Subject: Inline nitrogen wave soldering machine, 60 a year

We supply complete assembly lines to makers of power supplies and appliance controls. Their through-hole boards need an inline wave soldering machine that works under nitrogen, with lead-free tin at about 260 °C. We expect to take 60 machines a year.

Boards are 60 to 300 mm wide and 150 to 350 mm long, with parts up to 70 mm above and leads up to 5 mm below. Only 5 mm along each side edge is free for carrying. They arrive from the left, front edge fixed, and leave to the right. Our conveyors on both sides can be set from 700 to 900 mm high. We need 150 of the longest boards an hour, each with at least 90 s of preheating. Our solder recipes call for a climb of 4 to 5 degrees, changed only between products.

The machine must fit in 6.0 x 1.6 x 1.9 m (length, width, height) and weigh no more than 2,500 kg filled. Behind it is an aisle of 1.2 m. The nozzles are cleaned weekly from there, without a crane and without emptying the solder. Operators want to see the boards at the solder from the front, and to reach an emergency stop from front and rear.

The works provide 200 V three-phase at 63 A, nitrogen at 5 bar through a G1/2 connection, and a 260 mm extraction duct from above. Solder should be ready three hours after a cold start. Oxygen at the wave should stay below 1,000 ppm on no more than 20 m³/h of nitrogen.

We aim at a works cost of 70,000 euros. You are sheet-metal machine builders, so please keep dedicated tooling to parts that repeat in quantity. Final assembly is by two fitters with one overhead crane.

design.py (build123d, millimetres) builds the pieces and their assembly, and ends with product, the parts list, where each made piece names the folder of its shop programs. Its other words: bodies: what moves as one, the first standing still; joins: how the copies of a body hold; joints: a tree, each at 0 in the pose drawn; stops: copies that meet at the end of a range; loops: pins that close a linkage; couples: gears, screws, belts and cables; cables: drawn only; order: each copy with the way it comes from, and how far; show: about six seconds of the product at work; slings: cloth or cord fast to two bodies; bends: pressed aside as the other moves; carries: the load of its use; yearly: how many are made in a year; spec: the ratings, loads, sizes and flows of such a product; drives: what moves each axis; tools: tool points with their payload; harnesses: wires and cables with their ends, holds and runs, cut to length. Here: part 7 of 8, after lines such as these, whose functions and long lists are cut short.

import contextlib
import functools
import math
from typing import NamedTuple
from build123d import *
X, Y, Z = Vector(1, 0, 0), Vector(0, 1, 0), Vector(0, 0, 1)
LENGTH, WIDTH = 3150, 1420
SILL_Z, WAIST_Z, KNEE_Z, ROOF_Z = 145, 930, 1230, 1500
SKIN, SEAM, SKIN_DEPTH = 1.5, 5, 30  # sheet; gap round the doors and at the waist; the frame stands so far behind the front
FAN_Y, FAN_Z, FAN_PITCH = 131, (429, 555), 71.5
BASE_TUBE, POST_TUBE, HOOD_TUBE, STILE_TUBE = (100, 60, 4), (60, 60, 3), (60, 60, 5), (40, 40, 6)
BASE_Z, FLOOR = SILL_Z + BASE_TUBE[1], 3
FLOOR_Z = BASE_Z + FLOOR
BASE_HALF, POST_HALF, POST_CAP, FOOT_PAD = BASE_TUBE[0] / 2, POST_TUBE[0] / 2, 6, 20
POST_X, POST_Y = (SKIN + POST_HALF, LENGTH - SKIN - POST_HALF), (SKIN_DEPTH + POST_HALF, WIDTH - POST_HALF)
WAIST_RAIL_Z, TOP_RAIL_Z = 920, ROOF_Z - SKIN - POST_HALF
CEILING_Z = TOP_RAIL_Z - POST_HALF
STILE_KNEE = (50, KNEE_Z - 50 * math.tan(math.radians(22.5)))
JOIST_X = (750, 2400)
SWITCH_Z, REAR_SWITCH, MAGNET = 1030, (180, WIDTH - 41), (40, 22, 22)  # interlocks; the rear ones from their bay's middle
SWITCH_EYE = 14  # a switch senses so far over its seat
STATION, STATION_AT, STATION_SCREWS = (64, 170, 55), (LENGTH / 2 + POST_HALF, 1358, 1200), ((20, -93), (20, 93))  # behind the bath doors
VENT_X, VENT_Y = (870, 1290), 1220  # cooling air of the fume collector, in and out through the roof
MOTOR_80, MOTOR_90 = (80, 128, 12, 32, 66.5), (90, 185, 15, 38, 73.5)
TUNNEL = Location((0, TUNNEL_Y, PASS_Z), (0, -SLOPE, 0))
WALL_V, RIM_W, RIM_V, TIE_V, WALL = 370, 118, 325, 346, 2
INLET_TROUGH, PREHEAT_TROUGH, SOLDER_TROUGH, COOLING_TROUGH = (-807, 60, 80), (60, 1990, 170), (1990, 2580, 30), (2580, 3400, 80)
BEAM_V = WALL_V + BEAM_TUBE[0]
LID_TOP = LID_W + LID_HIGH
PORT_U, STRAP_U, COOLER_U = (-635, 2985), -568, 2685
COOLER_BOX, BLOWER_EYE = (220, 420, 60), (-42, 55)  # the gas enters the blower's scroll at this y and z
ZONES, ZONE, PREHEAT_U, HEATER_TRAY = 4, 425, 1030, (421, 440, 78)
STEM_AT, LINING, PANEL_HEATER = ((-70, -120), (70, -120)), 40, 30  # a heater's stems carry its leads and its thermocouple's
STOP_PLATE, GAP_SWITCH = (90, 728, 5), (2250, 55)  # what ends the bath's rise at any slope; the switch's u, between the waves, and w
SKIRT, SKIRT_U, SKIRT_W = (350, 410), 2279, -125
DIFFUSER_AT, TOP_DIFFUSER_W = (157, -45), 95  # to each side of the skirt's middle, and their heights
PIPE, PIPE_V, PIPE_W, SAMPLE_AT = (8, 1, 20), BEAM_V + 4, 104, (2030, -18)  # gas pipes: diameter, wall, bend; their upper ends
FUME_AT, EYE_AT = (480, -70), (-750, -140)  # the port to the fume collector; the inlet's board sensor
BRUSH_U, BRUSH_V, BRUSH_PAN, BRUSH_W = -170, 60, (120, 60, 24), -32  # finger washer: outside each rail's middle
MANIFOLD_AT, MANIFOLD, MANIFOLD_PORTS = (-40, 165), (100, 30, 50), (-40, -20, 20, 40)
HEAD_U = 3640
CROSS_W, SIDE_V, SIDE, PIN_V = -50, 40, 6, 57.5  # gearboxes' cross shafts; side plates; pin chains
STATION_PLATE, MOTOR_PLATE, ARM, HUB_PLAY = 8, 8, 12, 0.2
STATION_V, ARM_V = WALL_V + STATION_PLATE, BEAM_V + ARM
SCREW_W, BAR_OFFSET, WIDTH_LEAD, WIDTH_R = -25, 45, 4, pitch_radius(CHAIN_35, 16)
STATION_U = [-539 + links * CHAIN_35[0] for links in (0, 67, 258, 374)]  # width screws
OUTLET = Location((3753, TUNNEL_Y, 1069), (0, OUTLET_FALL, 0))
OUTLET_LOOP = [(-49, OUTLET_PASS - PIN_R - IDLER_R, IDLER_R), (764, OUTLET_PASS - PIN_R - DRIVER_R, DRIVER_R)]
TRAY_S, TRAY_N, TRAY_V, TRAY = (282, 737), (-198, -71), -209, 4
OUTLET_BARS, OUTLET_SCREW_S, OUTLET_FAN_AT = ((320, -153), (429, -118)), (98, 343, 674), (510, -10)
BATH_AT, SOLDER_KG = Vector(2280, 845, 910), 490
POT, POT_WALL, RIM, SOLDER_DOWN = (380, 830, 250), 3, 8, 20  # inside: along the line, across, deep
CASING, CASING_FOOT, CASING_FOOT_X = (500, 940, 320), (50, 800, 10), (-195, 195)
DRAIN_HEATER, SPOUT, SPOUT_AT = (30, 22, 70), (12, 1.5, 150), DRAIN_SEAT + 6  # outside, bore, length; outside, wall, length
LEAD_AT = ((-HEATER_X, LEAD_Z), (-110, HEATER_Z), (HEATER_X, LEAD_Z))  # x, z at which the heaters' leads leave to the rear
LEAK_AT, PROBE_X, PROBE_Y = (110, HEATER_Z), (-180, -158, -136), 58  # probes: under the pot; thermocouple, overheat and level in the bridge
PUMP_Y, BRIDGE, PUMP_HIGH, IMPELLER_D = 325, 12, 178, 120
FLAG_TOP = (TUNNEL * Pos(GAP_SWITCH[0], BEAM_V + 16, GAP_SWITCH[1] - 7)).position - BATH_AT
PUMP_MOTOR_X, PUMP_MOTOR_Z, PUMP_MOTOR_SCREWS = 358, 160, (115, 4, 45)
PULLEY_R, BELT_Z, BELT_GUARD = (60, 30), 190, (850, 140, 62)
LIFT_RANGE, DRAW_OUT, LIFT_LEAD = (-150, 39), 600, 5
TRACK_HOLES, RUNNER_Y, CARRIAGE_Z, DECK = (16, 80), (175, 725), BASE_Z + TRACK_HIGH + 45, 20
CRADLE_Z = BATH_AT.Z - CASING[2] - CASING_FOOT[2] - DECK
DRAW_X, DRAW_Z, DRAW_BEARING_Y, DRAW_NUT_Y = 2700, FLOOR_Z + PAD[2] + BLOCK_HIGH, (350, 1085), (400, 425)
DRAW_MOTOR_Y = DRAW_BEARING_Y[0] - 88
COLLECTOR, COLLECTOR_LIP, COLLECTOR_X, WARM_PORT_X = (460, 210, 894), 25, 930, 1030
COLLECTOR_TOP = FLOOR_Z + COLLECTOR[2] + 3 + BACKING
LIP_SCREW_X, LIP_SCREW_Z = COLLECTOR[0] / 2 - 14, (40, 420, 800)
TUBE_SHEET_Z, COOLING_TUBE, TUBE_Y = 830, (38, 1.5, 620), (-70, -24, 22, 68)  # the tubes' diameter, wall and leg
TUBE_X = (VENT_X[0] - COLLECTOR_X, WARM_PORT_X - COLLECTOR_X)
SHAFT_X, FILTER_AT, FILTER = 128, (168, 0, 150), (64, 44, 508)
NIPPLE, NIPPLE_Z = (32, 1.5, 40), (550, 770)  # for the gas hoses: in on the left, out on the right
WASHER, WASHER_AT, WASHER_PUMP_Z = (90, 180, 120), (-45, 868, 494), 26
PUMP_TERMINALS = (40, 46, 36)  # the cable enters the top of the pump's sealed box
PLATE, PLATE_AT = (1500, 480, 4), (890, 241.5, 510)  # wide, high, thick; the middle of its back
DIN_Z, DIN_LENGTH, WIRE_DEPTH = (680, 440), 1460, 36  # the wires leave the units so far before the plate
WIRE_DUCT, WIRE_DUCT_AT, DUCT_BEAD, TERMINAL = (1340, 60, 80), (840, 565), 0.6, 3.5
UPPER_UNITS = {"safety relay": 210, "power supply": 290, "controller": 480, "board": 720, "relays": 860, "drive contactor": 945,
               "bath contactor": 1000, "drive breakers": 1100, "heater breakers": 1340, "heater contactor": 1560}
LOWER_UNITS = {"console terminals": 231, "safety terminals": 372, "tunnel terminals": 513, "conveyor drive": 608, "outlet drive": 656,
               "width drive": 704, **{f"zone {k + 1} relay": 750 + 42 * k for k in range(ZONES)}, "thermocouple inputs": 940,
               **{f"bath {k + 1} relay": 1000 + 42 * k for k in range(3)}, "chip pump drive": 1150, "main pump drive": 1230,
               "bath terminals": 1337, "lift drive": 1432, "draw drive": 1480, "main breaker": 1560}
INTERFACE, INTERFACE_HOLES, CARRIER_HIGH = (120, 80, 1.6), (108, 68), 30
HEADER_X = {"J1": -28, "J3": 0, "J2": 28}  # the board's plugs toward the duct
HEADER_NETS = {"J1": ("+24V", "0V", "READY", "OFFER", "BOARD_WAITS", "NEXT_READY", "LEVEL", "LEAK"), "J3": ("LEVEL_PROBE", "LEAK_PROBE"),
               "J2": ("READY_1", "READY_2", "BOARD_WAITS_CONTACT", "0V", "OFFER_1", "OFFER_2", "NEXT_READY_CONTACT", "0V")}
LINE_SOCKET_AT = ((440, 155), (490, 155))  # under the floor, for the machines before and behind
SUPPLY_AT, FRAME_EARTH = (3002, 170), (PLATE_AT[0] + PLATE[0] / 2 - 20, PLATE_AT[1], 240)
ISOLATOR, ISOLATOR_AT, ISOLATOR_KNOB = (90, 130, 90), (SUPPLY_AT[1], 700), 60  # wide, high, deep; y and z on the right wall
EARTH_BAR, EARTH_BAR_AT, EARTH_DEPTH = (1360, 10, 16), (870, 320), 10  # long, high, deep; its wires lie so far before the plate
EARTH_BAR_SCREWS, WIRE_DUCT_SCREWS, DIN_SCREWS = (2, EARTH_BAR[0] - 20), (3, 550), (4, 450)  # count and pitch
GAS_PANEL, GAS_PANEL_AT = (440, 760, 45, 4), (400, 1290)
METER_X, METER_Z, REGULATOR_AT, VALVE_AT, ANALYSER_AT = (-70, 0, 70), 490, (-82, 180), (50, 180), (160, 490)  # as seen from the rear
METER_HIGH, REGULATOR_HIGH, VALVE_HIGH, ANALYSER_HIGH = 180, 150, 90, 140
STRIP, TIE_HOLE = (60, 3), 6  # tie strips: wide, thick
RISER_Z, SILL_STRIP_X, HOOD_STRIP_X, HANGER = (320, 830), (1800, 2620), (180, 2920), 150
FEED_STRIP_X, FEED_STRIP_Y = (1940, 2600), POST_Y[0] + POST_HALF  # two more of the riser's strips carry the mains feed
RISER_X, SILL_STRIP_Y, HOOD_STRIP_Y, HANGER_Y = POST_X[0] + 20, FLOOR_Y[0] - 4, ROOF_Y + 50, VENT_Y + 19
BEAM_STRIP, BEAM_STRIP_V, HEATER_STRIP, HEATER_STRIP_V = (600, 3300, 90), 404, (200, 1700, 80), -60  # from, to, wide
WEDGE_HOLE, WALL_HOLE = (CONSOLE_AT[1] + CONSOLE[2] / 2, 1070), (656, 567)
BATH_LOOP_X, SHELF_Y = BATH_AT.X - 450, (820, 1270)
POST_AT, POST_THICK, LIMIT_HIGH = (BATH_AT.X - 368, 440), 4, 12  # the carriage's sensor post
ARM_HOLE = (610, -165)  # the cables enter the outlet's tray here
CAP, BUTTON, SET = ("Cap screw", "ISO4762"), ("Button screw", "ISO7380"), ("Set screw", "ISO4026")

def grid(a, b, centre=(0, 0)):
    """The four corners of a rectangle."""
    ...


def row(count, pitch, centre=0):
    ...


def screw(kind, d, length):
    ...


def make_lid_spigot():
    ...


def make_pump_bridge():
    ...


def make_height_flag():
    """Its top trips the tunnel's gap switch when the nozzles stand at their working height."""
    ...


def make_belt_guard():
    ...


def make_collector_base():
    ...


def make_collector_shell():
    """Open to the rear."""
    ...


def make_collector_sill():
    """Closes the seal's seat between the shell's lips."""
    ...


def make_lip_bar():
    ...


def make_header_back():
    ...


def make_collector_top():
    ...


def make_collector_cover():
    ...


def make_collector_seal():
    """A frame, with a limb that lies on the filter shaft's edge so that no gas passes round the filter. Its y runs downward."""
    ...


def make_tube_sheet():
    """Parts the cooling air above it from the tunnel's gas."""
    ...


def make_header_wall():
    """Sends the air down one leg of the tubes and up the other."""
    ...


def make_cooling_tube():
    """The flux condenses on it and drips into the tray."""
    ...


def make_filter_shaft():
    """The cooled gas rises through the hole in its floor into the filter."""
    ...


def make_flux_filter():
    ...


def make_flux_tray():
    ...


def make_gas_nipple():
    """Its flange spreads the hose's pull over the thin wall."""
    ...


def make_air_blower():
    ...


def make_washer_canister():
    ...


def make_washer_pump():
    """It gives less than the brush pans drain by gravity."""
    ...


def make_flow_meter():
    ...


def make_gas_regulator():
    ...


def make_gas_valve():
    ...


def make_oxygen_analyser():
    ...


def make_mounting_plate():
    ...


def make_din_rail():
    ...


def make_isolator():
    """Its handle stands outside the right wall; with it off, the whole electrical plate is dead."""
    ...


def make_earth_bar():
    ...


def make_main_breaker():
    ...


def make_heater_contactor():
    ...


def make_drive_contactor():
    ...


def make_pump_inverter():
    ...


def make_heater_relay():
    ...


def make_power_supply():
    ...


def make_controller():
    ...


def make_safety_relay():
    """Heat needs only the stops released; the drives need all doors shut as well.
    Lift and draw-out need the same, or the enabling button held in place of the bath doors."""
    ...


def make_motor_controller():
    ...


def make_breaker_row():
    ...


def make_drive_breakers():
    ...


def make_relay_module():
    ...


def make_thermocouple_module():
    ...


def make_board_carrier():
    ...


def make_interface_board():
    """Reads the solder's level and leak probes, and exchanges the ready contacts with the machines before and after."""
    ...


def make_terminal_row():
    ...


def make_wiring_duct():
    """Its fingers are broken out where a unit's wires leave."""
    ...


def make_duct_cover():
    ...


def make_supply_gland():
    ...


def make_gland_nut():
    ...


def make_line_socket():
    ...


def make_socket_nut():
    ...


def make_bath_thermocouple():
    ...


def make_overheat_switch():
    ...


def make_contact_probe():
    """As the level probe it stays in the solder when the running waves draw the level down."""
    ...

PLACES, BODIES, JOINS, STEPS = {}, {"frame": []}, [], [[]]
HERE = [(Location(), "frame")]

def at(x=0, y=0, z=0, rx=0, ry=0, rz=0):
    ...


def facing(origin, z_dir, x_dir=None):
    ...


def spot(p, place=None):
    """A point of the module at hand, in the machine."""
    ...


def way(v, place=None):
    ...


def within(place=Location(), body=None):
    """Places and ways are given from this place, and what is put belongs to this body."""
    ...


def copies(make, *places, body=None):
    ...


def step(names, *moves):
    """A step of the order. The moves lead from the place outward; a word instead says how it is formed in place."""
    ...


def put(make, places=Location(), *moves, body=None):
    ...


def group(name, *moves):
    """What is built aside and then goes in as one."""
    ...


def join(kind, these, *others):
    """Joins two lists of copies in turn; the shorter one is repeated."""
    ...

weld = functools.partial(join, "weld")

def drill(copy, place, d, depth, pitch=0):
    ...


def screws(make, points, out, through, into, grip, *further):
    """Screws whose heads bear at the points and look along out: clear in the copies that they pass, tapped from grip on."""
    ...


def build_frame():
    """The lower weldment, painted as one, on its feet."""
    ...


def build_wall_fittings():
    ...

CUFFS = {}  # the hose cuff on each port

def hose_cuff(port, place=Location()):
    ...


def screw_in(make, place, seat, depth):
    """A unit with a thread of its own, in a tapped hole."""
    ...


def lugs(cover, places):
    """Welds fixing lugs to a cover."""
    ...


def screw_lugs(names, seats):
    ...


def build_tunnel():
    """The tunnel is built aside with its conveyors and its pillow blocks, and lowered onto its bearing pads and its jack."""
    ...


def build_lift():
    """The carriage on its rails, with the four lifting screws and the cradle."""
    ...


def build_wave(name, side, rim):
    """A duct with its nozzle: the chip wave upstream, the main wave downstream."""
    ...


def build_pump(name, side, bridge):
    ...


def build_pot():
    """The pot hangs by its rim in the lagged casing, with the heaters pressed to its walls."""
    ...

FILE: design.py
def build_bath():
    with within(at(*BATH_AT), "bath lift"):
        with group("bath", Z * 900):
            rim = build_pot()
            build_wave("chip", -1, rim)
            build_wave("main", 1, rim)
            with within(at(0, PUMP_Y)):
                with group("pumps", Z * 260):
                    bridge = put(make_pump_bridge)
                    weld(put(make_height_flag, at(round(FLAG_TOP.X), FLAG_TOP.Y + 1.5 - PUMP_Y, BRIDGE), Z * 20), bridge)
                    build_pump("chip pump", -1, bridge)
                    build_pump("main pump", 1, bridge)
                    for make, x in zip((make_bath_thermocouple, make_overheat_switch, make_contact_probe), PROBE_X):
                        screw_in(make, at(x, PROBE_Y, BRIDGE), bridge, BRIDGE)
                screws(screw(CAP, 6, 20), [(a, b, BRIDGE) for a, b in grid(POT[0] + 30, 110)], Z, bridge, rim, BRIDGE)
        for k, x in enumerate(CASING_FOOT_X):
            screws(screw(CAP, 8, 30), [(x, y, CRADLE_Z - BATH_AT.Z) for y in row(2, 700)], -Z, ["Bath cradle-1"], [f"Casing foot-{k + 1}"], DECK,
                   -Z * 45, X * 2 * x)


def build_belt_guard():
    """Goes on once the cables are tied to the tunnel beside it."""
    with within(at(*BATH_AT) * at(0, PUMP_Y), "bath lift"):
        with group("belt guard", Z * 80):
            guard = put(make_belt_guard, at(z=PUMP_MOTOR_Z + 6 + BELT_GUARD[2], rx=180))
            ears = lugs(guard, [at(side * BELT_GUARD[0] / 2, 0, PUMP_MOTOR_Z + 6, rz=90 - 90 * side) for side in (-1, 1)])
        screw_lugs(ears, ["Pump motor bracket-1", "Pump motor bracket-2"])


def mount(make, x, y, high, plate):
    """Screws a cased unit to the plate at hand."""
    screws(screw(BUTTON, 4, 8), [(x, b, 3) for b in row(2, high + 16, y)], Z, put(make, at(x, y), Z * 30), plate, 3)


UNITS = {}  # each unit on the electrical plate: its copy and its piece
PANEL = facing((0, PLATE_AT[1] - PLATE[2], 0), -Y, X)  # its face, with the machine's x and z


def build_electrics():
    kinds = {"safety relay": make_safety_relay, "power supply": make_power_supply, "controller": make_controller, "board": make_board_carrier,
             "relays": make_relay_module, "drive contactor": make_drive_contactor, "drive breakers": make_drive_breakers,
             "heater breakers": make_breaker_row, "heater contactor": make_heater_contactor, "main breaker": make_main_breaker,
             "bath contactor": make_drive_contactor, "terminals": make_terminal_row, "inputs": make_thermocouple_module,
             "pump drive": make_pump_inverter, "drive": make_motor_controller, "relay": make_heater_relay}
    with within(facing((LENGTH - SKIN, *ISOLATOR_AT), X, Y)):
        screws(screw(BUTTON, 5, 10), [(0, b, SKIN) for b in row(2, 100)], Z, ["Lower right wall-1"], put(make_isolator, at(), -Z * 60, Y * 320), SKIN)
    with within(at(*SUPPLY_AT, FLOOR_Z)):
        put(make_supply_gland, at(), Z * 30)
        put(make_gland_nut, at(z=-FLOOR - 6), -Z * 30)
    put(make_line_socket, [at(x, y, BASE_Z, rx=180) for x, y in LINE_SOCKET_AT], -Z * 30)
    put(make_socket_nut, [at(x, y, FLOOR_Z) for x, y in LINE_SOCKET_AT], Z * 20)
    with within(PANEL):
        with group("electrical plate", Z * 5, X * 40, Y * 700):
            plate = put(make_mounting_plate, at(PLATE_AT[0], PLATE_AT[2], -PLATE[2]))
            duct = put(make_wiring_duct, at(*WIRE_DUCT_AT), Z * 30)
            screws(screw(BUTTON, 4, 8), [(x, WIRE_DUCT_AT[1], 2) for x in row(*WIRE_DUCT_SCREWS, WIRE_DUCT_AT[0])], Z, [], plate, 2)
            with within(at(*EARTH_BAR_AT)):
                put(make_earth_bar, at(), Z * 30)
                screws(screw(CAP, 6, 20), [(x, 0, EARTH_BAR[2]) for x in row(*EARTH_BAR_SCREWS)], Z, [], plate, EARTH_BAR[2])
            for z, units in zip(DIN_Z, (UPPER_UNITS, LOWER_UNITS)):
                rail = put(make_din_rail, at(PLATE_AT[0], z), Z * 30)
                screws(screw(BUTTON, 4, 8), [(x, z, 1) for x in row(*DIN_SCREWS, PLATE_AT[0])], Z, [], plate, 1)
                for name, x in units.items():
                    make = next(make for kind, make in kinds.items() if name.endswith(kind))
                    UNITS[name] = *join("snap", copies(make, at(x, z)), rail), make
                step([UNITS[name][0] for name in units], Z * 30)
            with within(at(UPPER_UNITS["board"], DIN_Z[0], CARRIER_HIGH)):
                screws(screw(BUTTON, 4, 8), [(a, b, INTERFACE[2]) for a, b in grid(*INTERFACE_HOLES)], Z,
                       put(make_interface_board, at(), Z * 20), ["Board carrier-1"], INTERFACE[2])
            join("snap", put(make_duct_cover, at(*WIRE_DUCT_AT), Z * 50), duct)
        for k, x in enumerate(row(2, PLATE[0] - 40, PLATE_AT[0])):
            screws(screw(CAP, 6, 20), [(x, z, 0) for z in row(2, 420, PLATE_AT[2])], Z, plate, [f"Plate post-{k + 1}"], PLATE[2])

def build_services():
    floor = ["Left floor-1"]
    with within(at(COLLECTOR_X, VENT_Y, FLOOR_Z)):
        top_z = COLLECTOR_TOP - FLOOR_Z
        with group("fume collector", Y * 400):
            shell = put(make_collector_shell, at(z=3))
            bars = weld(put(make_lip_bar, [at(x, COLLECTOR[1] / 2 - 2 * WALL) for x in (-LIP_SCREW_X, LIP_SCREW_X)], Z * 900), shell)
            with group("cooler", Z * 800):
                sheet = weld(put(make_tube_sheet, at(z=TUBE_SHEET_Z)), shell)
                weld(put(make_cooling_tube, [at(0, y, TUBE_SHEET_Z + 5) for y in TUBE_Y], -Z * 20), sheet)
                weld(put(make_header_wall, at(sum(TUBE_X) / 2, 0, TUBE_SHEET_Z + 3), Z * 20), sheet)
                weld(put(make_filter_shaft, at(), -Z * 20), sheet, shell)
            base, lip_y = weld(put(make_collector_base, at(), -Z * 20), shell), COLLECTOR[1] / 2 - 1.5 * WALL
            weld(put(make_collector_sill, at(0, lip_y, 3), Y * 20), base)
            weld(put(make_header_back, at(0, lip_y, TUBE_SHEET_Z + 3), Y * 20), sheet)
            for side, z in zip((-1, 1), NIPPLE_Z):
                weld(put(make_gas_nipple, facing((side * COLLECTOR[0] / 2, 0, z), X * side), X * side * 20), shell)
            top = weld(put(make_collector_top, at(z=top_z), Z * 20), shell)
            weld(put(make_lid_spigot, at(WARM_PORT_X - COLLECTOR_X, 0, top_z), Z * 20), top)
            with within(at(VENT_X[0] - COLLECTOR_X, 0, top_z, rz=90)):
                screws(screw(BUTTON, 5, 10), [(a, b, 3) for a, b in grid(114, 114)], Z, put(make_air_blower, at(), Z * 20), top, 3)
            join("rests", put(make_flux_filter, at(*FILTER_AT), Z * 20, Y * 150), ["Filter shaft-1"])
            join("rests", put(make_flux_tray, at(z=3), Z * 30, Y * 220), base)
            with within(facing((0, COLLECTOR[1] / 2 - WALL, top_z / 2), Y, X)):
                cover = put(make_collector_seal, at(), Z * 20) + put(make_collector_cover, at(z=WALL), Z * 20)
            for x, bar in zip((-LIP_SCREW_X, LIP_SCREW_X), bars):
                screws(screw(BUTTON, 5, 16), [(x, COLLECTOR[1] / 2 + WALL, z) for z in LIP_SCREW_Z], Y, cover + shell, [bar], 3 * WALL)
            for k in (1, 2):
                hose_cuff(f"Gas nipple-{k}")
        screws(screw(BUTTON, 5, 10), [(a, b, 3) for a, b in grid(COLLECTOR[0] + 34, 160)], Z, base, floor + ["Cross beam-1", "Cross beam-2"], 3)

    with within(facing((*GAS_PANEL_AT, FLOOR_Z), Y, -X)):
        panel = ["Gas panel-1"]
        for x in METER_X:
            mount(make_flow_meter, x, METER_Z, METER_HIGH, panel)
        mount(make_gas_regulator, *REGULATOR_AT, REGULATOR_HIGH, panel)
        mount(make_gas_valve, *VALVE_AT, VALVE_HIGH, panel)
        mount(make_oxygen_analyser, *ANALYSER_AT, ANALYSER_HIGH, panel)

    with within(at(*WASHER_AT)):
        box = ["Washer box-1"]
        join("rests", put(make_washer_canister, at(z=WALL), Z * 130), box)
        with within(facing((-WASHER[0] / 2, 0, WASHER_PUMP_Z), -X, -Y)):
            pump = put(make_washer_pump, at(), Z * 30)
            screws(screw(BUTTON, 5, 10), [(a, 58, 3) for a in row(2, 44)], Z, pump + box, ["Pump plate-1"], 3 + WALL)


# ---------------------------------------------------------------- wiring and hoses

HARNESSES = []
# Cables and hoses: kind, diameter
SUPPLY_CABLE, HEATER_CABLE, PUMP_CABLE = ("4x25 cable", 25), ("3x2.5 silicone flex cable", 8.5), ("4x1.5 screened flex cable", 8.5)
BATH_CABLE, DRAIN_CABLE = ("3x4 silicone flex cable", 10), ("2x0.5 silicone flex cable", 5)
MOTOR_CABLE, BRAKE_CABLE, FAN_CABLE = ("4x0.75 cable", 6.3), ("6x0.75 flex cable", 7.6), ("3x0.75 cable", 5.7)
SIGNAL_CABLE = {cores: (f"{cores}x0.34 screened flex cable", d) for cores, d in ((2, 4.8), (3, 5.2), (4, 5.7))}
HOT_CABLE = {cores: (f"{cores}x0.34 screened silicone flex cable", SIGNAL_CABLE[cores][1]) for cores in (2, 3)}
EYE_CABLE = ("3x0.14 screened flex cable", 3.5)
COUPLE_CABLE, EARTH_WIRE = ("2x0.5 screened silicone thermocouple cable", 5.5), ("4 mm2 flex green-yellow", 4.2)
FEED_HOSE, GAS_HOSE, THIN_HOSE, FUME_HOSE = ("PU hose 12x8", 12), ("PTFE hose 8x6", 8), ("PTFE hose 6x4", 6), ("black silicone hose 38x32", 38)
# What the relay module switches, with the amps: at 200 V, and at 24 V
BLOWERS, LOW_LOADS = {"air blower": 0.3, "cooling blower": 1.2}, {"outlet fan": 0.25, "washer pump": 0.5, "drain heater": 2.1}
CORE_COLOURS = ("brown", "black", "grey", "white", "red")


class Node(NamedTuple):
    """An end or a hold: where it is, and the way the harness passes it. A hold lies on a face, whose normal is up."""
    point: Vector
    along: Vector
    up: Vector = Vector()


class Harness:
    """Is laid after the step at hand. Its runs lead outward from the source, and are cut to the length of a smooth curve.
    One that goes onto the tunnel on the bench is tied to the frame and plugged in there once the tunnel is in."""

    def __init__(self, name, after=None, on_bench=False):
        self.on_bench = on_bench
        self.card = {"name": name, "after": after or STEPS[-1][-1]["put"][0], "ends": {}, "holds": {}, "runs": [], "wires": [], "cables": []}
        self.nodes, self.nets, self.strands = {}, {}, []

    def __enter__(self):
        return self

    def end(self, name, on, by, p, out, **more):
        self.card["ends"][name] = {**({"on": on} if on else {}), "by": by, "at": spot(p), "out": way(out), **more}
        self.nodes[name] = Node(Vector(spot(p)) + Vector(way(out)) * {"ferrule": 5, "screw": 2, "ring M6": 11, "M8 3": 30}.get(by, 0), Vector(way(out)))
        return name

    def lead(self, name, on, p, out, by="lead", **more):
        """An end given in its copy's own coordinates."""
        with within(HERE[-1][0].inverse() * PLACES[on]):
            return self.end(name, on, by, p, out, **more)

    def cuff(self, name, port):
        """A hose's end that is clipped over a port."""
        with within(HERE[-1][0].inverse() * PLACES[CUFFS[port]]):
            return self.end(name, port, "fitting", Z * NIPPLE[2], Z, drawn=CUFFS[port])

    def terminals(self, name, on, p, out, pitch=TERMINAL):
        """A unit's own screw terminals."""
        return self.lead(name, on, p, out, "screw", row=way(Y if out.X else X, PLACES[on]), pitch=pitch)

    def unit(self, name, side, aside=0, depth=WIRE_DEPTH, pitch=TERMINAL):
        """The terminals on top of a unit of the electrical plate (side 1) or under it."""
        copy, make = UNITS[name]
        return self.lead(name, copy, (aside, side * make().bounding_box().max.Y, depth), Y * side, "ferrule", row=tuple(X), pitch=pitch)

    def output(self, name, aside=0, pitch=TERMINAL):
        """The terminals at a unit's lower front edge."""
        return self.unit(name, -1, aside, UNITS[name][1]().bounding_box().max.Z - 15, pitch)

    def bar(self, x, side=-1):
        """A terminal of its own, on top of the earth bar (side 1) or under it."""
        return self.lead(f"earth bar {x}", "Earth bar-1", (x - EARTH_BAR_AT[0], side * EARTH_BAR[1] / 2, EARTH_DEPTH), Y * side, "ferrule")

    def from_bar(self, x, tie):
        """Leads a wire from the earth bar under the plate's edge to a tie. Gives its end."""
        end = self.bar(x)
        self.run(end, (x, self.nodes[end].point.Y, FLOOR_Z + 45), tie)
        return end

    def hold(self, p, along, up=Vector(), **how):
        name = f"hold {len(self.card['holds']) + 1}"
        self.card["holds"][name], self.nodes[name] = how, Node(Vector(spot(p)), Vector(way(along.normalized())), Vector(way(up)))
        return name

    def tie(self, on, p, along, up, thick=STRIP[1]):
        for side in (-1, 1):
            drill(on, HERE[-1][0] * facing(Vector(p) + up.cross(along).normalized() * max(8, thick) * side, up), max(TIE_HOLE, thick), thick)
        return self.hold(p, along, up, tie=on)

    def floor(self, x, y, along, on="Left floor-1"):
        return self.tie(on, (x, y, FLOOR_Z), along, Z)

    def mount(self, on, p, along, up):
        """A bonded tie mount, where a hole would leak or show."""
        return self.hold(p, along, up, by="glue", on=on)

    def run(self, *via, **how):
        """Ends, holds and points in turn; a number is a length with slack. Gives the last end or hold."""
        self.card["runs"].append({"via": [spot(v) if isinstance(v, tuple) else v for v in via], **how})
        return via[-1]

    def gather(self, tie, *ends):
        """Leads cables from the units' lower terminals under the plate to a tie behind it."""
        for end in ends:
            x, y, _ = self.nodes[end].point
            self.run(end, (x, y + 3, FLOOR_Z + 85), (x, y + 85, FLOOR_Z + 14), tie)
        return tie

    def pin(self, end, net, shared=False):
        nets = self.nets.setdefault(end, [])
        if shared and net in nets:
            return str(nets.index(net) + 1)
        nets.append(net)
        return str(len(nets))

    def cable(self, kind, a, b, amps=0, *nets):
        cores = [[net, self.pin(a, net), self.pin(b, net), *(("green-yellow", 0) if net == "PE" else (CORE_COLOURS[k], amps))] for k, net in enumerate(nets)]
        self.card["cables"].append({"kind": kind[0], "d": kind[1], "from": a, "to": b, **({"cores": cores} if cores else {})})
        self.strands.append((a, b, kind[1]))

    def power(self, kind, a, b, amps, cores):
        self.cable(kind, a, b, amps, *[f"{b} {core}" for core in cores.split()], "PE")

    def signal(self, a, b, *nets, amps=0.05):
        self.cable(SIGNAL_CABLE[len(nets)], a, b, amps, *nets)

    def sensor(self, a, b):
        self.signal(a, b, "+24V", "0V", b)

    def wire(self, net, size, amps, *ends):
        """A single wire, looped on from each end to the next."""
        for a, b in zip(ends, ends[1:]):
            self.card["wires"].append([net, f"{a}.{self.pin(a, net, True)}", f"{b}.{self.pin(b, net, True)}", size, amps])

    def earth(self, source, hold, stud, out):
        self.run(hold, self.lead("earth", stud, (0, 0, 10), out, "ring M6", row=way(Z, PLACES[stud])))
        self.wire("PE", EARTH_WIRE[0], 0, source, "earth")
        self.strands.append((source, "earth", EARTH_WIRE[1]))

    def between(self, a, b, came_from=None):
        """The nodes on the way from one end to another."""
        if a == b:
            return [a]
        for run in self.card["runs"]:
            names = [v for v in run["via"] if isinstance(v, str)]
            for here, there in (*zip(names, names[1:]), *zip(names[1:], names)):
                if here == a and there != came_from and (rest := self.between(there, b, a)):
                    return [a, *rest]
        return []

    def cut_length(self, a, points, b):
        ends = [Vector(self.card["holds"][n]["at"]) if n in self.card["holds"] else self.nodes[n].point for n in (a, b)]
        points = [ends[0], *map(Vector, points), ends[1]]
        chords = [q - p for p, q in zip(points, points[1:])]
        ways = [self.nodes[a].along, *[(m.normalized() + n.normalized()).normalized() for m, n in zip(chords, chords[1:])],
                self.nodes[b].along * (-1 if b in self.card["ends"] else 1)]
        return 1 + math.ceil(sum(Edge.make_bezier(p, p + m * 0.38 * c.length, p + c - n * 0.38 * c.length, p + c).length
                                 for p, c, m, n in zip(points, chords, ways, ways[1:])))

    def __exit__(self, *error):
        passing = [(self.between(a, b), d) for a, b, d in self.strands]
        for name, hold in self.card["holds"].items():
            sizes, node = [d for nodes, d in passing if name in nodes], self.nodes[name]
            across = math.hypot(*sizes) * (1.2 if len(sizes) > 1 else 1)
            hold.update(at=[round(c, 1) for c in node.point + node.up * across / 2], along=tuple(node.along))
        for run in self.card["runs"]:
            via, points, length, last = run["via"][:1], [], None, run["via"][0]
            for item in run["via"][1:]:
                if isinstance(item, tuple):
                    points.append(item)
                elif isinstance(item, str):
                    via += [0 if run.get("dressed") else self.cut_length(last, points, item) if length is None else length, *points, item]
                    points, length, last = [], None, item
                else:
                    length = item
            run["via"] = via
            if sum(via[0] in nodes and next(v for v in via[1:] if isinstance(v, str)) in nodes for nodes, _ in passing) > 3:
                run.setdefault("cover", "ties")
        for item in (*self.card["ends"].values(), *self.card["holds"].values()):
            if self.on_bench and item.get("on", item.get("tie")) in BODIES["frame"]:
                item["after"] = "@tunnel"
        for end, nets in self.nets.items():
            FIELD_NETS.setdefault(end, []).extend(nets)
        HARNESSES.append(self.card)


FIELD_NETS = {}  # what the machine's cables bring to each row of terminals


def hose(name, kind, start, end, *via):
    """One hose between two ports, each given as its copy, with place and way in that copy's coordinates."""
    with Harness(name) as h:
        h.run(h.lead("inlet", *start, "fitting"), *via, h.lead("outlet", *end, "fitting"))
        h.cable(kind, "inlet", "outlet")


def safety_loop(name, k):
    """Both channels of the k-th switch in a chain; the terminals bridge each to the next."""
    return [f"{name} {channel}{k + n}" for channel in "AB" for n in (0, 1)]


def wire_supply():
    with Harness("Supply") as h:
        gland = h.hold((*SUPPLY_AT, FLOOR_Z + 15), Z, by="Supply gland-1")
        line = h.lead("isolator", "Isolator-1", (0, -ISOLATOR[1] / 2, -ISOLATOR[2] / 2), -Y, "ferrule", row=tuple(Y), pitch=20)
        h.run(h.end("works", None, "open", (*SUPPLY_AT, SILL_Z), Z), gland, line)
        h.cable(SUPPLY_CABLE, "works", line, 54, "works L1", "works L2", "works L3", "PE")
    with Harness("Mains feed") as h:
        load = h.lead("isolator", "Isolator-1", (0, 0, -ISOLATOR[2]), -Z, "ferrule", row=tuple(Z), pitch=20)
        ties = [h.tie(f"Riser strip-{k + 2}", (FEED_STRIP_X[k] + x, FEED_STRIP_Y + STRIP[1], ISOLATOR_AT[1]), -X, Y)
                for k, x in ((1, 260), (1, 30), (0, 480), (0, 260), (0, 30))]
        h.run(load, *ties, (1810, 140, 560), (1795, 180, 350), (1680, 200, 232), h.unit("main breaker", -1, pitch=20))
        h.cable(SUPPLY_CABLE, load, "main breaker", 54, "mains L1", "mains L2", "mains L3", "PE")
    with Harness("Frame earth") as h:
        ends = h.bar(1520), h.lead("frame", "Earth stud-1", (0, 0, 10), -X, "ring M6", row=tuple(-Y))
        h.run(*ends)
        h.wire("PE", "16 mm2 green-yellow", 0, *ends)
    with Harness("Unit earths", "Interface board-1") as h:  # each has a wire of its own, straight down to the bar
        sizes = {"main breaker": 16, "relay": 4, "drive": 1.5, "console terminals": 1.5, "tunnel terminals": 1.5}
        for name, x in LOWER_UNITS.items():
            for size in (size for kind, size in sizes.items() if name.endswith(kind)):
                aside = -30 if name == "main breaker" else 0
                ends = h.unit(name, -1, aside, 78 if name.endswith("relay") else EARTH_DEPTH), h.bar(x + aside, 1)
                h.run(*ends, dressed=True)
                h.wire("PE", f"{size} mm2 green-yellow", 0, *ends)
    for k, name in enumerate(("Upstream line", "Downstream line")):
        with Harness(name) as h:
            ends = h.unit("tunnel terminals", -1, (4 * k - 18) * TERMINAL), h.lead("socket", f"Line socket-{k + 1}", (0, 0, -12), -Z, "solder", row=tuple(X), pitch=3)
            h.run(*ends)
            h.signal(*ends, *HEADER_NETS["J2"][4 * k:4 * k + 4])


def wire_lift():
    with Harness("Lift and draw") as h:
        terminals = h.unit("bath terminals", -1, 30)
        fork = h.run(h.gather(h.floor(1420, 400, Y), terminals, h.unit("lift drive", -1), h.unit("draw drive", -1)), h.floor(1540, 480, X))
        fixed = h.run(fork, h.floor(1780, 480, X), h.floor(POST_AT[0] - 7, 600, Y), h.floor(POST_AT[0] - 7, POST_AT[1] + DRAW_OUT / 2, Y))
        moving = h.run(fixed, 600, (POST_AT[0] - 7, 850, 285), (POST_AT[0] - 7, 750, 355),
                       h.tie("Sensor post-1", (*POST_AT, 355), -Y, -X, POST_THICK), cover="braid")
        h.run(moving, (1990, 300, 470), h.lead("lift motor", "Lift motor-1", (2 - MOTOR_90[0] / 2, 0, -130), -X))
        h.power(BRAKE_CABLE, "lift drive", "lift motor", 0.9, "U V W brake1 brake2")
        h.run(moving, (POST_AT[0], 335, 390), h.lead("bath down", "Limit switch-1", (15, 0, 3), X))
        h.sensor(terminals, "bath down")
        sill = [h.tie("Sill strip-1", (x, SILL_STRIP_Y, BASE_Z + 52), X, -Y) for x in (1830, 2020, 2200, 2400, 2580)]
        h.run(fork, h.floor(1680, 340, -Y), *sill[:2], 205, *sill[2:])
        h.run(sill[-1], (2660, 110, 345), h.end("draw motor", "Draw motor-1", "lead", (DRAW_X, DRAW_MOTOR_Y - 130, DRAW_Z + MOTOR_90[0] / 2 - 2), Z))
        h.power(MOTOR_CABLE, "draw drive", "draw motor", 0.7, "U V W")
        tie = h.run(sill[-1], (DRAW_X, 92, 320), (2820, 150, 260), h.floor(2820, 300, Y, "Right floor-1"))
        for k, name in enumerate(("bath home", "bath drawn")):
            h.run(tie, h.lead(name, f"Limit switch-{k + 2}", (15, 0, 3), X))
            h.sensor(terminals, name)
            if k == 0:
                tie = h.run(tie, *[h.floor(2820, y, Y, "Right floor-1") for y in (600, 900)])


def wire_bath():
    relays, pumps = [f"bath {k + 1} relay" for k in range(3)], ("chip pump", "main pump")
    with Harness("Bath") as h:
        inputs, terminals = h.unit("thermocouple inputs", -1, 24), h.unit("bath terminals", -1, -30)
        fan_in = h.gather(h.floor(1120, 540, Y), inputs, *[h.output(name, pitch=8) for name in relays],
                          *[h.unit(f"{pump} drive", -1, pitch=8) for pump in pumps], terminals)
        fixed = h.run(fan_in, h.floor(1380, 740, X), h.floor(1600, 1000, Y), (1715, 1115, FLOOR_Z + 15), h.floor(BATH_LOOP_X, 1000, -Y))
        side = [h.tie("Cable shelf-1", (BATH_LOOP_X, y, CRADLE_Z), Y, Z) for y in (SHELF_Y[0] + 15, 1100)]
        rear = [h.tie("Cable shelf-1", (BATH_AT.X + x, SHELF_Y[1], CRADLE_Z), X, Z) for x in (-350, -230, 10, 90, 260)]
        h.run(fixed, 870, (BATH_LOOP_X, 740, 225), (BATH_LOOP_X, 585, 395), (BATH_LOOP_X, 740, 570), side[0], cover="braid")
        h.run(*side, *rear[:3], 81, *rear[3:])
        for k, (relay, tie, (x, z)) in enumerate(zip(relays, (rear[0], rear[1], rear[3]), LEAD_AT)):
            heater = h.lead(f"bath heater {k + 1}", f"Heater gland-{k + 1}", (0, 24, 18), Y)
            h.run(tie, (BATH_AT.X + x - 35, 1325, CRADLE_Z + 22), heater)
            h.power(BATH_CABLE, relay, heater, 15, "U V")
        for k, (pump, tie) in enumerate(zip(pumps, (side[1], rear[4]))):
            h.run(tie, h.lead(pump, f"Pump motor-{k + 1}", (0, 88, -120), -Z))
            h.power(PUMP_CABLE, f"{pump} drive", pump, 2.1, "U V W")
        probes = h.run(rear[0], (2005, 1335, 660), h.mount("Casing back-1", (2045, BATH_AT.Y + CASING[1] / 2 + WALL, 850), Z, Y))
        for name, copy, x in zip(("bath heat", "overheat", "level"), ("Bath thermocouple-1", "Overheat switch-1", "Contact probe-2"), PROBE_X):
            h.run(probes, (2050, 1335, 930), (BATH_AT.X + x - 30, 1280, 1010), h.lead(name, copy, (0, 0, 20), Z))
        h.run(rear[2], (2370, 1340, 580), (2388, 1378, 615), h.lead("leak", "Contact probe-1", (0, 0, 20), Z))
        h.cable(COUPLE_CABLE, inputs, "bath heat", 0.001, "bath heat +", "bath heat -")
        h.cable(HOT_CABLE[2], terminals, "overheat", 0.4, "heat allowed", "heater coil")
        h.cable(HOT_CABLE[2], terminals, "level", 0.05, "LEVEL_PROBE", "0V")
        h.cable(HOT_CABLE[2], terminals, "leak", 0.05, "LEAK_PROBE", "0V")
        h.run(rear[2], (2340, 1322, 580), (2350, 1335, 640), h.lead("drain heater", "Drain heater-1", (DRAIN_HEATER[0] / 2, 0, DRAIN_HEATER[2] - 5), X))
        h.cable(DRAIN_CABLE, terminals, "drain heater", LOW_LOADS["drain heater"], "drain heater", "0V")
        earth_tie = h.floor(1115, 345, Y)
        h.earth(h.from_bar(1115, earth_tie), side[0], "Earth stud-2", -Y)
        h.run(earth_tie, fan_in)


def wire_preheater():
    with Harness("Preheater", f"Cover glass-{ZONES}", on_bench=True) as h:
        relays, inputs = [h.output(f"zone {k + 1} relay", pitch=8) for k in range(ZONES)], h.output("thermocouple inputs", -14)
        fixed, stems = h.run(h.gather(h.floor(830, 420, Y), *relays, inputs), *[h.floor(x, 560, -X) for x in (570, 320)]), []
        for k, (relay, u) in enumerate(zip(relays, row(ZONES, ZONE, PREHEAT_U))):
            for name, stem in zip((f"zone {k + 1}", f"zone {k + 1} heat"), STEM_AT):
                stems.append((h.terminals(name, f"Panel heater-{k + 1}", (*stem, -LINING - 36), -Z, 4.5), u + stem[0]))
            h.power(HEATER_CABLE, relay, f"zone {k + 1}", 10, "U V")
            h.cable(COUPLE_CABLE, inputs, name, 0.001, f"{name} +", f"{name} -")
        with within(TUNNEL):
            ties = [h.tie("Heater strip-1", (u - 108, HEATER_STRIP_V, -258), X, -Y) for _, u in stems]
            h.run(fixed, (80, -85, -430), *ties)
            for tie, (stem, _) in zip(ties, stems):
                h.run(tie, stem)


def wire_tunnel():
    with Harness("Tunnel") as h:
        terminals = h.unit("tunnel terminals", -1, 4 * TERMINAL)
        fan_in = h.gather(h.floor(570, 480, Y), terminals, *[h.output(f"{name} drive") for name in ("conveyor", "outlet", "width")])
        earth = h.from_bar(575, fan_in)
        grommet = h.run(fan_in, h.floor(330, WALL_HOLE[0], -X), (150, WALL_HOLE[0], 400), h.hold((SKIN / 2, *WALL_HOLE), -X, by="Wall grommet-1"))
        h.run(grommet, (-105, 735, 612), h.terminals("washer pump", "Washer pump-1", PUMP_TERMINALS, Y))
        riser = [h.tie("Gas panel-1", (296, GAS_PANEL_AT[1] - GAS_PANEL[3], z), Z, -Y, GAS_PANEL[3]) for z in (310, 600, 800)]
        h.run(fan_in, h.floor(440, 800, Y - X), h.floor(296, 1130, Y), *riser)
        for tie, name, copy, by in zip(riser, ("gas valve", "oxygen"), ("Gas valve-1", "Oxygen analyser-1"), ((322, 1245, 385), (266, 1243, 685))):
            h.run(tie, by, h.terminals(name, copy, (0, 0, 0), -Z))
        with within(TUNNEL):
            under = [h.mount("Inlet trough-1", (u, EYE_AT[1] + 100, -INLET_TROUGH[2]), -X, -Z) for u in (-250, -460, -680)]
            h.run(grommet, *under, h.lead("board in", "Board sensor-1", (0, -11, 6), -Y, "M8 3"))
            beam = {u: h.tie("Beam strip-1", (u, BEAM_STRIP_V + STRIP[1], 195), X, Y) for u in (*range(630, 2000, 300), 2090, 2195, 2470, 2660, *range(2800, 3300, 150))}
            h.run(riser[-1], (340, 500, 150), *beam.values())
            h.run(beam[630], (690, 490, 250), h.lead("air blower", "Air blower-1", (0, 140, 55), Y))
            h.run(beam[2660], (2770, 330, 235), h.mount("Cooler box-1", (COOLER_U + 95, 100, LID_TOP + COOLER_BOX[2]), -Y, Z),
                  h.lead("cooling blower", "Cooling blower-1", (-38, 100, 55), -X))
            h.earth(earth, beam[2470], "Earth stud-3", -X)
            h.run(beam[2195], (GAP_SWITCH[0] - 6, BEAM_V + 3, 158), h.lead("bath up", "Limit switch-4", (15, 0, 3), X))
            h.run(beam[2950], h.end("width motor", "Width motor-1", "lead", (STATION_U[3], BEAM_V + 100, SCREW_W + MOTOR_80[0] / 2 - 2), Z))
            arm = h.run(beam[max(beam)], h.tie("Outlet arm-1", (3480, ARM_V, 85), X * 2 - Z, Y, ARM))
            h.run(arm, h.end("conveyor motor", "Conveyor motor-1", "lead", (HEAD_U + 2 - MOTOR_90[0] / 2, BEAM_V + 140, CROSS_W), -X))
        with within(OUTLET):
            arm = h.run(arm, (-100, ARM_V + 10, -10), *[h.tie("Outlet arm-1", (s, ARM_V, -50), X, Y, ARM) for s in (130, 450)])
            s, n, _ = OUTLET_LOOP[1]
            h.run(arm, h.end("outlet motor", "Outlet motor-1", "lead", (s + 2 - MOTOR_80[0] / 2, BEAM_V + 100, n), -X))
            tray = [h.tie("Outlet tray-1", (ARM_HOLE[0], v, TRAY_N[0] + TRAY), -Y, Z, TRAY) for v in (290, 120, -30)]
            h.run(arm, (ARM_HOLE[0] - 40, BEAM_V + 55, -125), (ARM_HOLE[0], BEAM_V + 5, ARM_HOLE[1]), tray[0], cover="sleeve")
            h.run(*tray)
            for k, (name, tie) in enumerate((("narrowest", tray[2]), ("widest", tray[0]))):
                h.run(tie, h.lead(name, f"Limit switch-{k + 5}", (15, 0, 3), X))
            h.run(tray[1], (540, 15, TRAY_N[0] + 36),
                  h.end("outlet fan", "Outlet fan-1", "screw", (*OUTLET_FAN_AT, TRAY_N[0]), Z, row=tuple(Y), pitch=TERMINAL))
            h.run(tray[2], h.lead("board out", "Sensor amplifier-1", (0, 0, 0), -Z, "M8 3"))
        for name, amps in (("conveyor", 0.7), ("outlet", 0.3), ("width", 0.3)):
            h.power(MOTOR_CABLE, f"{name} drive", f"{name} motor", amps, "U V W")
        h.signal("conveyor drive", "conveyor motor", "encoder +", "encoder -", "encoder A", "encoder B")
        for name, amps in BLOWERS.items():
            h.power(FAN_CABLE, terminals, name, amps, "U V")
        for name in ("outlet fan", "washer pump"):
            h.signal(terminals, name, name, "0V", amps=LOW_LOADS[name])
        for name in ("board in", "board out", "narrowest", "widest", "oxygen"):
            h.sensor(terminals, name)
        h.cable(HOT_CABLE[3], terminals, "bath up", 0.05, "+24V", "0V", "bath up")
        h.signal(terminals, "gas valve", "gas valve", "0V", amps=0.3)
    with Harness("Outlet eye") as h:
        h.run(h.terminals("amplifier", "Sensor amplifier-1", (0, -8.5, 0), -Z, 2.5), h.lead("head", "Sensor head-1", (-6, 0, 8), -X))
        h.cable(EYE_CABLE, "amplifier", "head", 0.02, "light", "echo", "common")


def wire_hood():
    with Harness("Hood") as h:
        console, safety = h.unit("console terminals", -1), h.unit("safety terminals", -1)
        fan_in = h.run(console, h.floor(160, 142, -X))
        h.run(safety, (350, 180, 260), fan_in)
        riser = [h.tie("Riser strip-1", (RISER_X + STRIP[1], 125, z), Z, X) for z in (350, 580, 800)]
        h.run(fan_in, *riser)
        for k, z in enumerate(FAN_Z):
            fan_end = h.end(f"fan {k + 1}", f"Cabinet fan-{k + 1}", "lead", (SKIN + 25, FAN_Y + 28, z + 33), X)
            h.signal(console, h.run(riser[0], (75, 152, z - 5), fan_end), "+24V", "0V", amps=0.13)
        inside = h.run(riser[-1], (62, 112, 1000), (0, *WEDGE_HOLE), h.hold((-60, WEDGE_HOLE[0], 1160), Z), cover="sleeve")
        buttons = (("start", "Lit button-1"), ("heat", "Lit button-2"), ("reset", "Reset button-1"), ("hand", "Selector switch-1"))
        for name, copy in buttons:
            h.run(inside, (PLACES[copy].position.X + 22, 118, 1258), h.terminals(name, copy, (0, 0, -45), -Z))
            h.signal(console, name, "+24V", name, *([f"{name} lamp", "0V"] if copy.startswith("Lit") else []))
        h.run(inside, (-105, 118, 1290), h.terminals("screen", "Screen case-1", (40, -40, -48), -Z, 5))
        h.signal(console, "screen", "+24V", "0V", "screen A", "screen B", amps=0.5)
        waist = {x: h.mount("Waist rail-1", (x, POST_Y[0] + POST_HALF, WAIST_RAIL_Z), X, Y) for x in range(250, 1500, 200)}
        h.run(riser[-1], *waist.values())
        doors = [h.run(waist[max(waist)], (x - 15, 112, SWITCH_Z - 35),
                       h.end(f"door {k + 1}", f"Door switch-{k + 1}", "lead", (x, STILE_KNEE[0] + 13, SWITCH_Z), Y))
                 for k, x in enumerate(row(2, STILE_TUBE[0] + 2 * SWITCH_EYE, LENGTH / 2))]
        wall = h.run(riser[-1], (55, 140, 950), h.mount("Upper left wall-1", (SKIN, 190, 1120), Z, X))
        top = {x: h.tie("Hood strip-1", (x, HOOD_STRIP_Y + STRIP[1], TOP_RAIL_Z - 70), X, Y) for x in range(230, 3000, 330)}
        h.run(wall, (60, 340, 1340), *top.values())
        h.earth(h.from_bar(295, fan_in), top[230], "Earth stud-4", -X)
        for k, (hold, by) in enumerate(((wall, (85, 215, 1270)), (top[2870], (3015, 280, 1320)))):
            stop = h.terminals(f"stop {k + 1}", f"Stop body-{k + 1}", (0, 0, -45), -Z)
            h.signal(safety, h.run(hold, by, stop), *safety_loop("stop", k))
        for k, (x, tie) in enumerate(zip(JOIST_X, (top[560], top[2210]))):
            joist = h.run(tie, *[h.mount(f"Roof joist-{k + 4}", (x - 30, y, TOP_RAIL_Z - 10), Y, -X) for y in (560, 880, 1200)])
            crossing = (x - 36, 1255, CEILING_Z - 4), h.mount(f"Roof joist-{k + 4}", (x + 12, 1320, CEILING_Z), X * 2 + Y, -Z)
            rail = ((x - 55, 1320, CEILING_Z - 4), h.mount("Rear rail-1", (x - 125, 1372, CEILING_Z), -X, -Z)) if k else ()
            for side, under in ((1, rail), (-1, crossing)):
                doors.append(h.run(joist, *under, h.lead(f"door {len(doors) + 1}", f"Door switch-{len(doors) + 1}", (20 * side, 0, 15), X * side)))
        for loop, switches in (("door", doors[:-2]), ("bath door", doors[-2:])):
            for k, door in enumerate(switches):
                h.signal(safety, door, *safety_loop(loop, k))
        joist = h.run(top[1550], *[h.mount("Roof joist-3", (STATION_AT[0], y, TOP_RAIL_Z - 10), Y, X) for y in (560, 880, 1200)])
        station = h.run(joist, h.lead("station", "Service station-1", (0, STATION[1] / 2, STATION[2] / 2), Y))
        h.signal(safety, station, *safety_loop("stop", 2))
        h.signal(safety, station, *safety_loop("enable", 0))
        h.signal(console, station, "+24V", "bath in", "bath out")


def wire_plate():
    """All that joins the units, mostly in the duct between the two rails."""
    after, phases = "Interface board-1", ("L1", "L2", "L3")
    with Harness("Heater feed", after) as h:
        h.run(h.unit("main breaker", 1, depth=62, pitch=20), h.unit("heater contactor", -1, depth=62, pitch=20), dressed=True)
        for net in phases:
            h.wire(net, "16 mm2 black", 49, "main breaker", "heater contactor")
    with Harness("Heater bus", after) as h:
        ends = h.unit("heater contactor", 1, depth=50, pitch=20), h.unit("heater breakers", 1, 90, 50, 18)
        h.run(ends[0], *[(*tuple(h.nodes[end].point)[:2], DIN_Z[0] + 130) for end in ends], ends[1], dressed=True)
        for net in phases:
            h.wire(f"heat {net}", "16 mm2 black", 49, *ends)
    field = {name: list(dict.fromkeys(nets)) for name, nets in FIELD_NETS.items() if name.endswith("terminals")}
    with Harness("Plate", after) as h, within(PANEL):
        forks = {x: h.hold((x, WIRE_DUCT_AT[1], WIRE_DEPTH), X) for x in range(260, 1500, 120)}
        h.run(*forks.values(), **{"dressed": True, "in": "Wiring duct-1"})
        pitches = {"main breaker": 20, "drive breakers": 12, "heater breakers": 18}
        places = {h.unit(name, side, pitch=pitches.get(name, TERMINAL)): x
                  for side, units in ((-1, UPPER_UNITS), (1, LOWER_UNITS)) for name, x in units.items() if name != "board"}
        for ref, x in HEADER_X.items():
            h.card["ends"][ref], h.nets[ref], places[ref] = {"board": after, "ref": ref}, list(HEADER_NETS[ref]), UPPER_UNITS["board"] + x
        for name, x in places.items():
            h.run(forks[max([260, *[f for f in forks if f <= x - 30]])], (x, WIRE_DUCT_AT[1], WIRE_DEPTH), name, dressed=True)
        heaters, drives = ([name for name in LOWER_UNITS if name.endswith(kind)] for kind in ("relay", "drive"))
        motors, pumps, movers = drives[:3], drives[3:5], drives[5:]
        mains, control = "1.5 mm2 black", "0.5 mm2 blue"
        for relay in heaters:
            for pole in "UV":
                h.wire(f"{relay} {pole}", *(("6 mm2 black", 15) if "bath" in relay else ("2.5 mm2 black", 10)), "heater breakers", relay)
            h.wire(relay, control, 0.02, "controller", relay)
        for net in phases:
            h.wire(net, "16 mm2 black", 8, "main breaker", "drive breakers")
            h.wire(f"fused {net}", mains, 6, "drive breakers", "drive contactor")
            h.wire(f"drive {net}", mains, 4.2, "drive contactor", *pumps)
        for net in phases[:2]:
            h.wire(f"drive {net}", mains, 1.3, "drive contactor", *motors)
            h.wire(f"fused {net}", mains, 1.6, "drive breakers", "bath contactor")
            h.wire(f"bath {net}", mains, 1.6, "bath contactor", *movers)
            h.wire(f"control {net}", mains, 0.8, "drive breakers", "power supply")
            h.wire(f"blowers {net}", mains, sum(BLOWERS.values()), "drive breakers", "relays")
        for name, amps in BLOWERS.items():
            for pole in "UV":
                h.wire(f"{name} {pole}", "0.75 mm2 black", amps, "relays", "tunnel terminals")
        for name, amps in LOW_LOADS.items():
            h.wire(name, "0.75 mm2 blue", amps, "relays", *[terminals for terminals in field if name in field[terminals]])
        for name in (*BLOWERS, *LOW_LOADS):
            h.wire(f"{name} on", control, 0.02, "controller", "relays")
        h.wire("+24V", "0.75 mm2 blue", max(LOW_LOADS.values()), "power supply", "relays")
        h.wire("PE", "1.5 mm2 green-yellow", 0, "console terminals", "power supply")
        for net, colour in (("+24V", "blue"), ("0V", "white")):
            h.wire(net, f"0.75 mm2 {colour}", 1, "power supply", "safety relay", "controller", "J1", "thermocouple inputs")
            h.wire(net, f"0.75 mm2 {colour}", 2, "power supply", *[name for name in field if net in field[name]])
        h.wire("0V", "0.5 mm2 white", 0.9, "controller", "relays", "drive contactor", "bath contactor",
               *sorted(heaters + drives, key=LOWER_UNITS.get), "heater contactor")
        for net, colour in (("bus A", "yellow"), ("bus B", "green")):
            h.wire(net, f"0.34 mm2 {colour}", 0.01, "controller", *sorted([*drives, "thermocouple inputs"], key=LOWER_UNITS.get))
        h.wire("drives allowed", control, 0.3, "safety relay", "drive contactor", *pumps)
        h.wire("bath may move", control, 0.3, "safety relay", "bath contactor")
        watched = ("safety relay", "drive contactor", "bath contactor", "safety relay")
        for k, ends in enumerate(zip(watched, watched[1:])):
            h.wire(f"mirror {k}", control, 0.02, *ends)
        h.wire("bath up", control, 0.02, "controller", "lift drive")  # the gap switch also stops the drive itself
        h.wire("guards shut", control, 0.02, "safety relay", "controller")
        for net in HEADER_NETS["J1"][2:]:
            h.wire(net, control, 0.02, "J1", "controller")
        sources = {"LEVEL_PROBE": "J3", "LEAK_PROBE": "J3", "heater coil": "heater contactor", "heat allowed": "safety relay", "reset": "safety relay"}
        sources.update({net: "J2" for net in HEADER_NETS["J2"] if net != "0V"})
        for name, count in (("stop", 3), ("door", 4), ("bath door", 2), ("enable", 1)):
            sources.update({f"{name} {channel}{k}": "safety relay" for channel in "AB" for k in (0, count)})
        for terminals, nets in field.items():
            for net in nets:
                if net in sources or net not in ("PE", *h.nets.get(terminals, [])) and terminals != "safety terminals":
                    h.wire(net, control, 0.4, sources.get(net, "controller"), terminals)

def pipe_gas():
    regulator, valve = "Gas regulator-1", "Gas valve-1"
    with Harness("Nitrogen feed") as h:
        ties = [h.tie("Gas panel-1", (592, GAS_PANEL_AT[1], z), -Z, Y, GAS_PANEL[3]) for z in (920, 700, 480)]
        h.run(h.lead("inlet", "Gas inlet-1", (0, 0, -34), -Z, "fitting"), *ties, h.lead("regulator", regulator, (-35, 0, 25), -X, "fitting"))
        h.cable(FEED_HOSE, "inlet", "regulator")
    hose("Regulated nitrogen", FEED_HOSE, (regulator, (35, 0, 25), X), (valve, (-30, 0, 25), -X))
    for k, x in enumerate(row(3, 18)):
        hose(f"Meter {k + 1} feed", GAS_HOSE, (valve, (x, VALVE_HIGH / 2, 22), Y), (f"Flow meter-{k + 1}", (0, -METER_HIGH / 2, 22), -Y))
    with Harness("Tunnel gas", "Top diffuser-1", on_bench=True) as h:
        sources = [h.lead(f"meter {k + 1}", f"Flow meter-{k + 1}", (0, METER_HIGH / 2, 22), Y, "fitting") for k in range(3)]
        sources.insert(0, h.lead("analyser", "Oxygen analyser-1", (0, ANALYSER_HIGH / 2, 30), Y, "fitting"))
        bunch = h.tie("Gas panel-1", (380, GAS_PANEL_AT[1], 945), Z, Y, GAS_PANEL[3])
        for source in sources:
            h.run(source, bunch)
        with within(TUNNEL):
            ports = {"sample": ("Sample pipe-1", SAMPLE_AT[0]), "chip wave": ("Gas pipe-1", SKIRT_U - DIFFUSER_AT[0]),
                     "top": ("Top diffuser-1", SKIRT_U), "main wave": ("Gas pipe-2", SKIRT_U + DIFFUSER_AT[0])}
            places = (*range(630, 1800, 220), *[u - 70 for _, u in ports.values()])
            ties = [h.tie("Beam strip-1", (u, BEAM_STRIP_V + STRIP[1], 158), X, Y) for u in places]
            h.run(bunch, (450, 560, 215), *ties)
            for source, tie, (name, (copy, u)) in zip(sources, ties[-4:], ports.items()):
                h.run(tie, h.end(name, copy, "fitting", (u, PIPE_V + (name == "top"), PIPE_W), Z))
                h.cable(GAS_HOSE, source, name)
    with Harness("Fume draw", "@fume collector") as h:
        h.run(h.cuff("tunnel", "Gas nipple-3"), 273, h.cuff("collector", "Gas nipple-1"))
        h.cable(FUME_HOSE, "tunnel", "collector")
    with Harness("Fume return") as h:
        ties = [h.tie(f"Hose hanger-{k + 1}", (x, HANGER_Y, TOP_RAIL_Z - HANGER), X, -Y) for k, x in enumerate((LENGTH / 2, JOIST_X[1]))]
        h.run(h.cuff("collector", "Gas nipple-2"), 580, *ties, h.cuff("blower", "Cooling blower-1"))
        h.cable(FUME_HOSE, "collector", "blower")


def pipe_brushes():
    """The rear brushes' hoses roll in a loop as the width is set; the front ones are clipped to the trough's floor."""
    w, floor = BRUSH_W - 10, WALL - INLET_TROUGH[2]
    for x, (name, k, aside) in zip(MANIFOLD_PORTS, (("Rear feed", 2, 10), ("Rear drain", 2, -10), ("Front feed", 1, 10), ("Front drain", 1, -10))):
        u = MANIFOLD_AT[0] + x
        across = u - BRUSH_U - aside
        with Harness(f"{name} hose", "Washer manifold-1") as h:
            if k == 1:
                clips = ((u - 20, 30, -Y), (u - 20, -70, -Y), (u - 90, -170, X * -1.5 - Y))
                via = *[h.mount("Inlet trough-1", (a, v, floor), along, Z) for a, v, along in clips], 154
            else:
                via = round(185 + math.pi * across / 2), (u - across / 2, 80 - across / 2, w)
            h.run(h.lead("manifold", "Washer manifold-1", (x, -MANIFOLD[1] / 2, w - floor), -Y, "fitting"), *via,
                  h.lead("brushes", f"Finger brushes-{k}", (aside, -8, -10 - SKIN), -Y, "fitting"))
            h.cable(THIN_HOSE, "manifold", "brushes")


def pipe_washer():
    canister, pump, manifold = "Washer canister-1", "Washer pump-1", "Washer manifold-1"
    hose("Washer suction", THIN_HOSE, (canister, (0, (WASHER[1] - 9) / 2, 150), Y), (pump, (-80, 0, 32), -X), (-85, 1020, 575))
    hose("Washer delivery", THIN_HOSE, (pump, (-62, 25, 32), Y), (manifold, (-14, 0, -16), -X))
    hose("Washer return", THIN_HOSE, (manifold, (0, 14, -16), Y), (canister, (0, 55, 170), Z))


build_frame()
build_wall_fittings()
build_electrics()
wire_supply()
build_lift()
wire_lift()
build_bath()
wire_bath()
build_services()
build_tunnel()
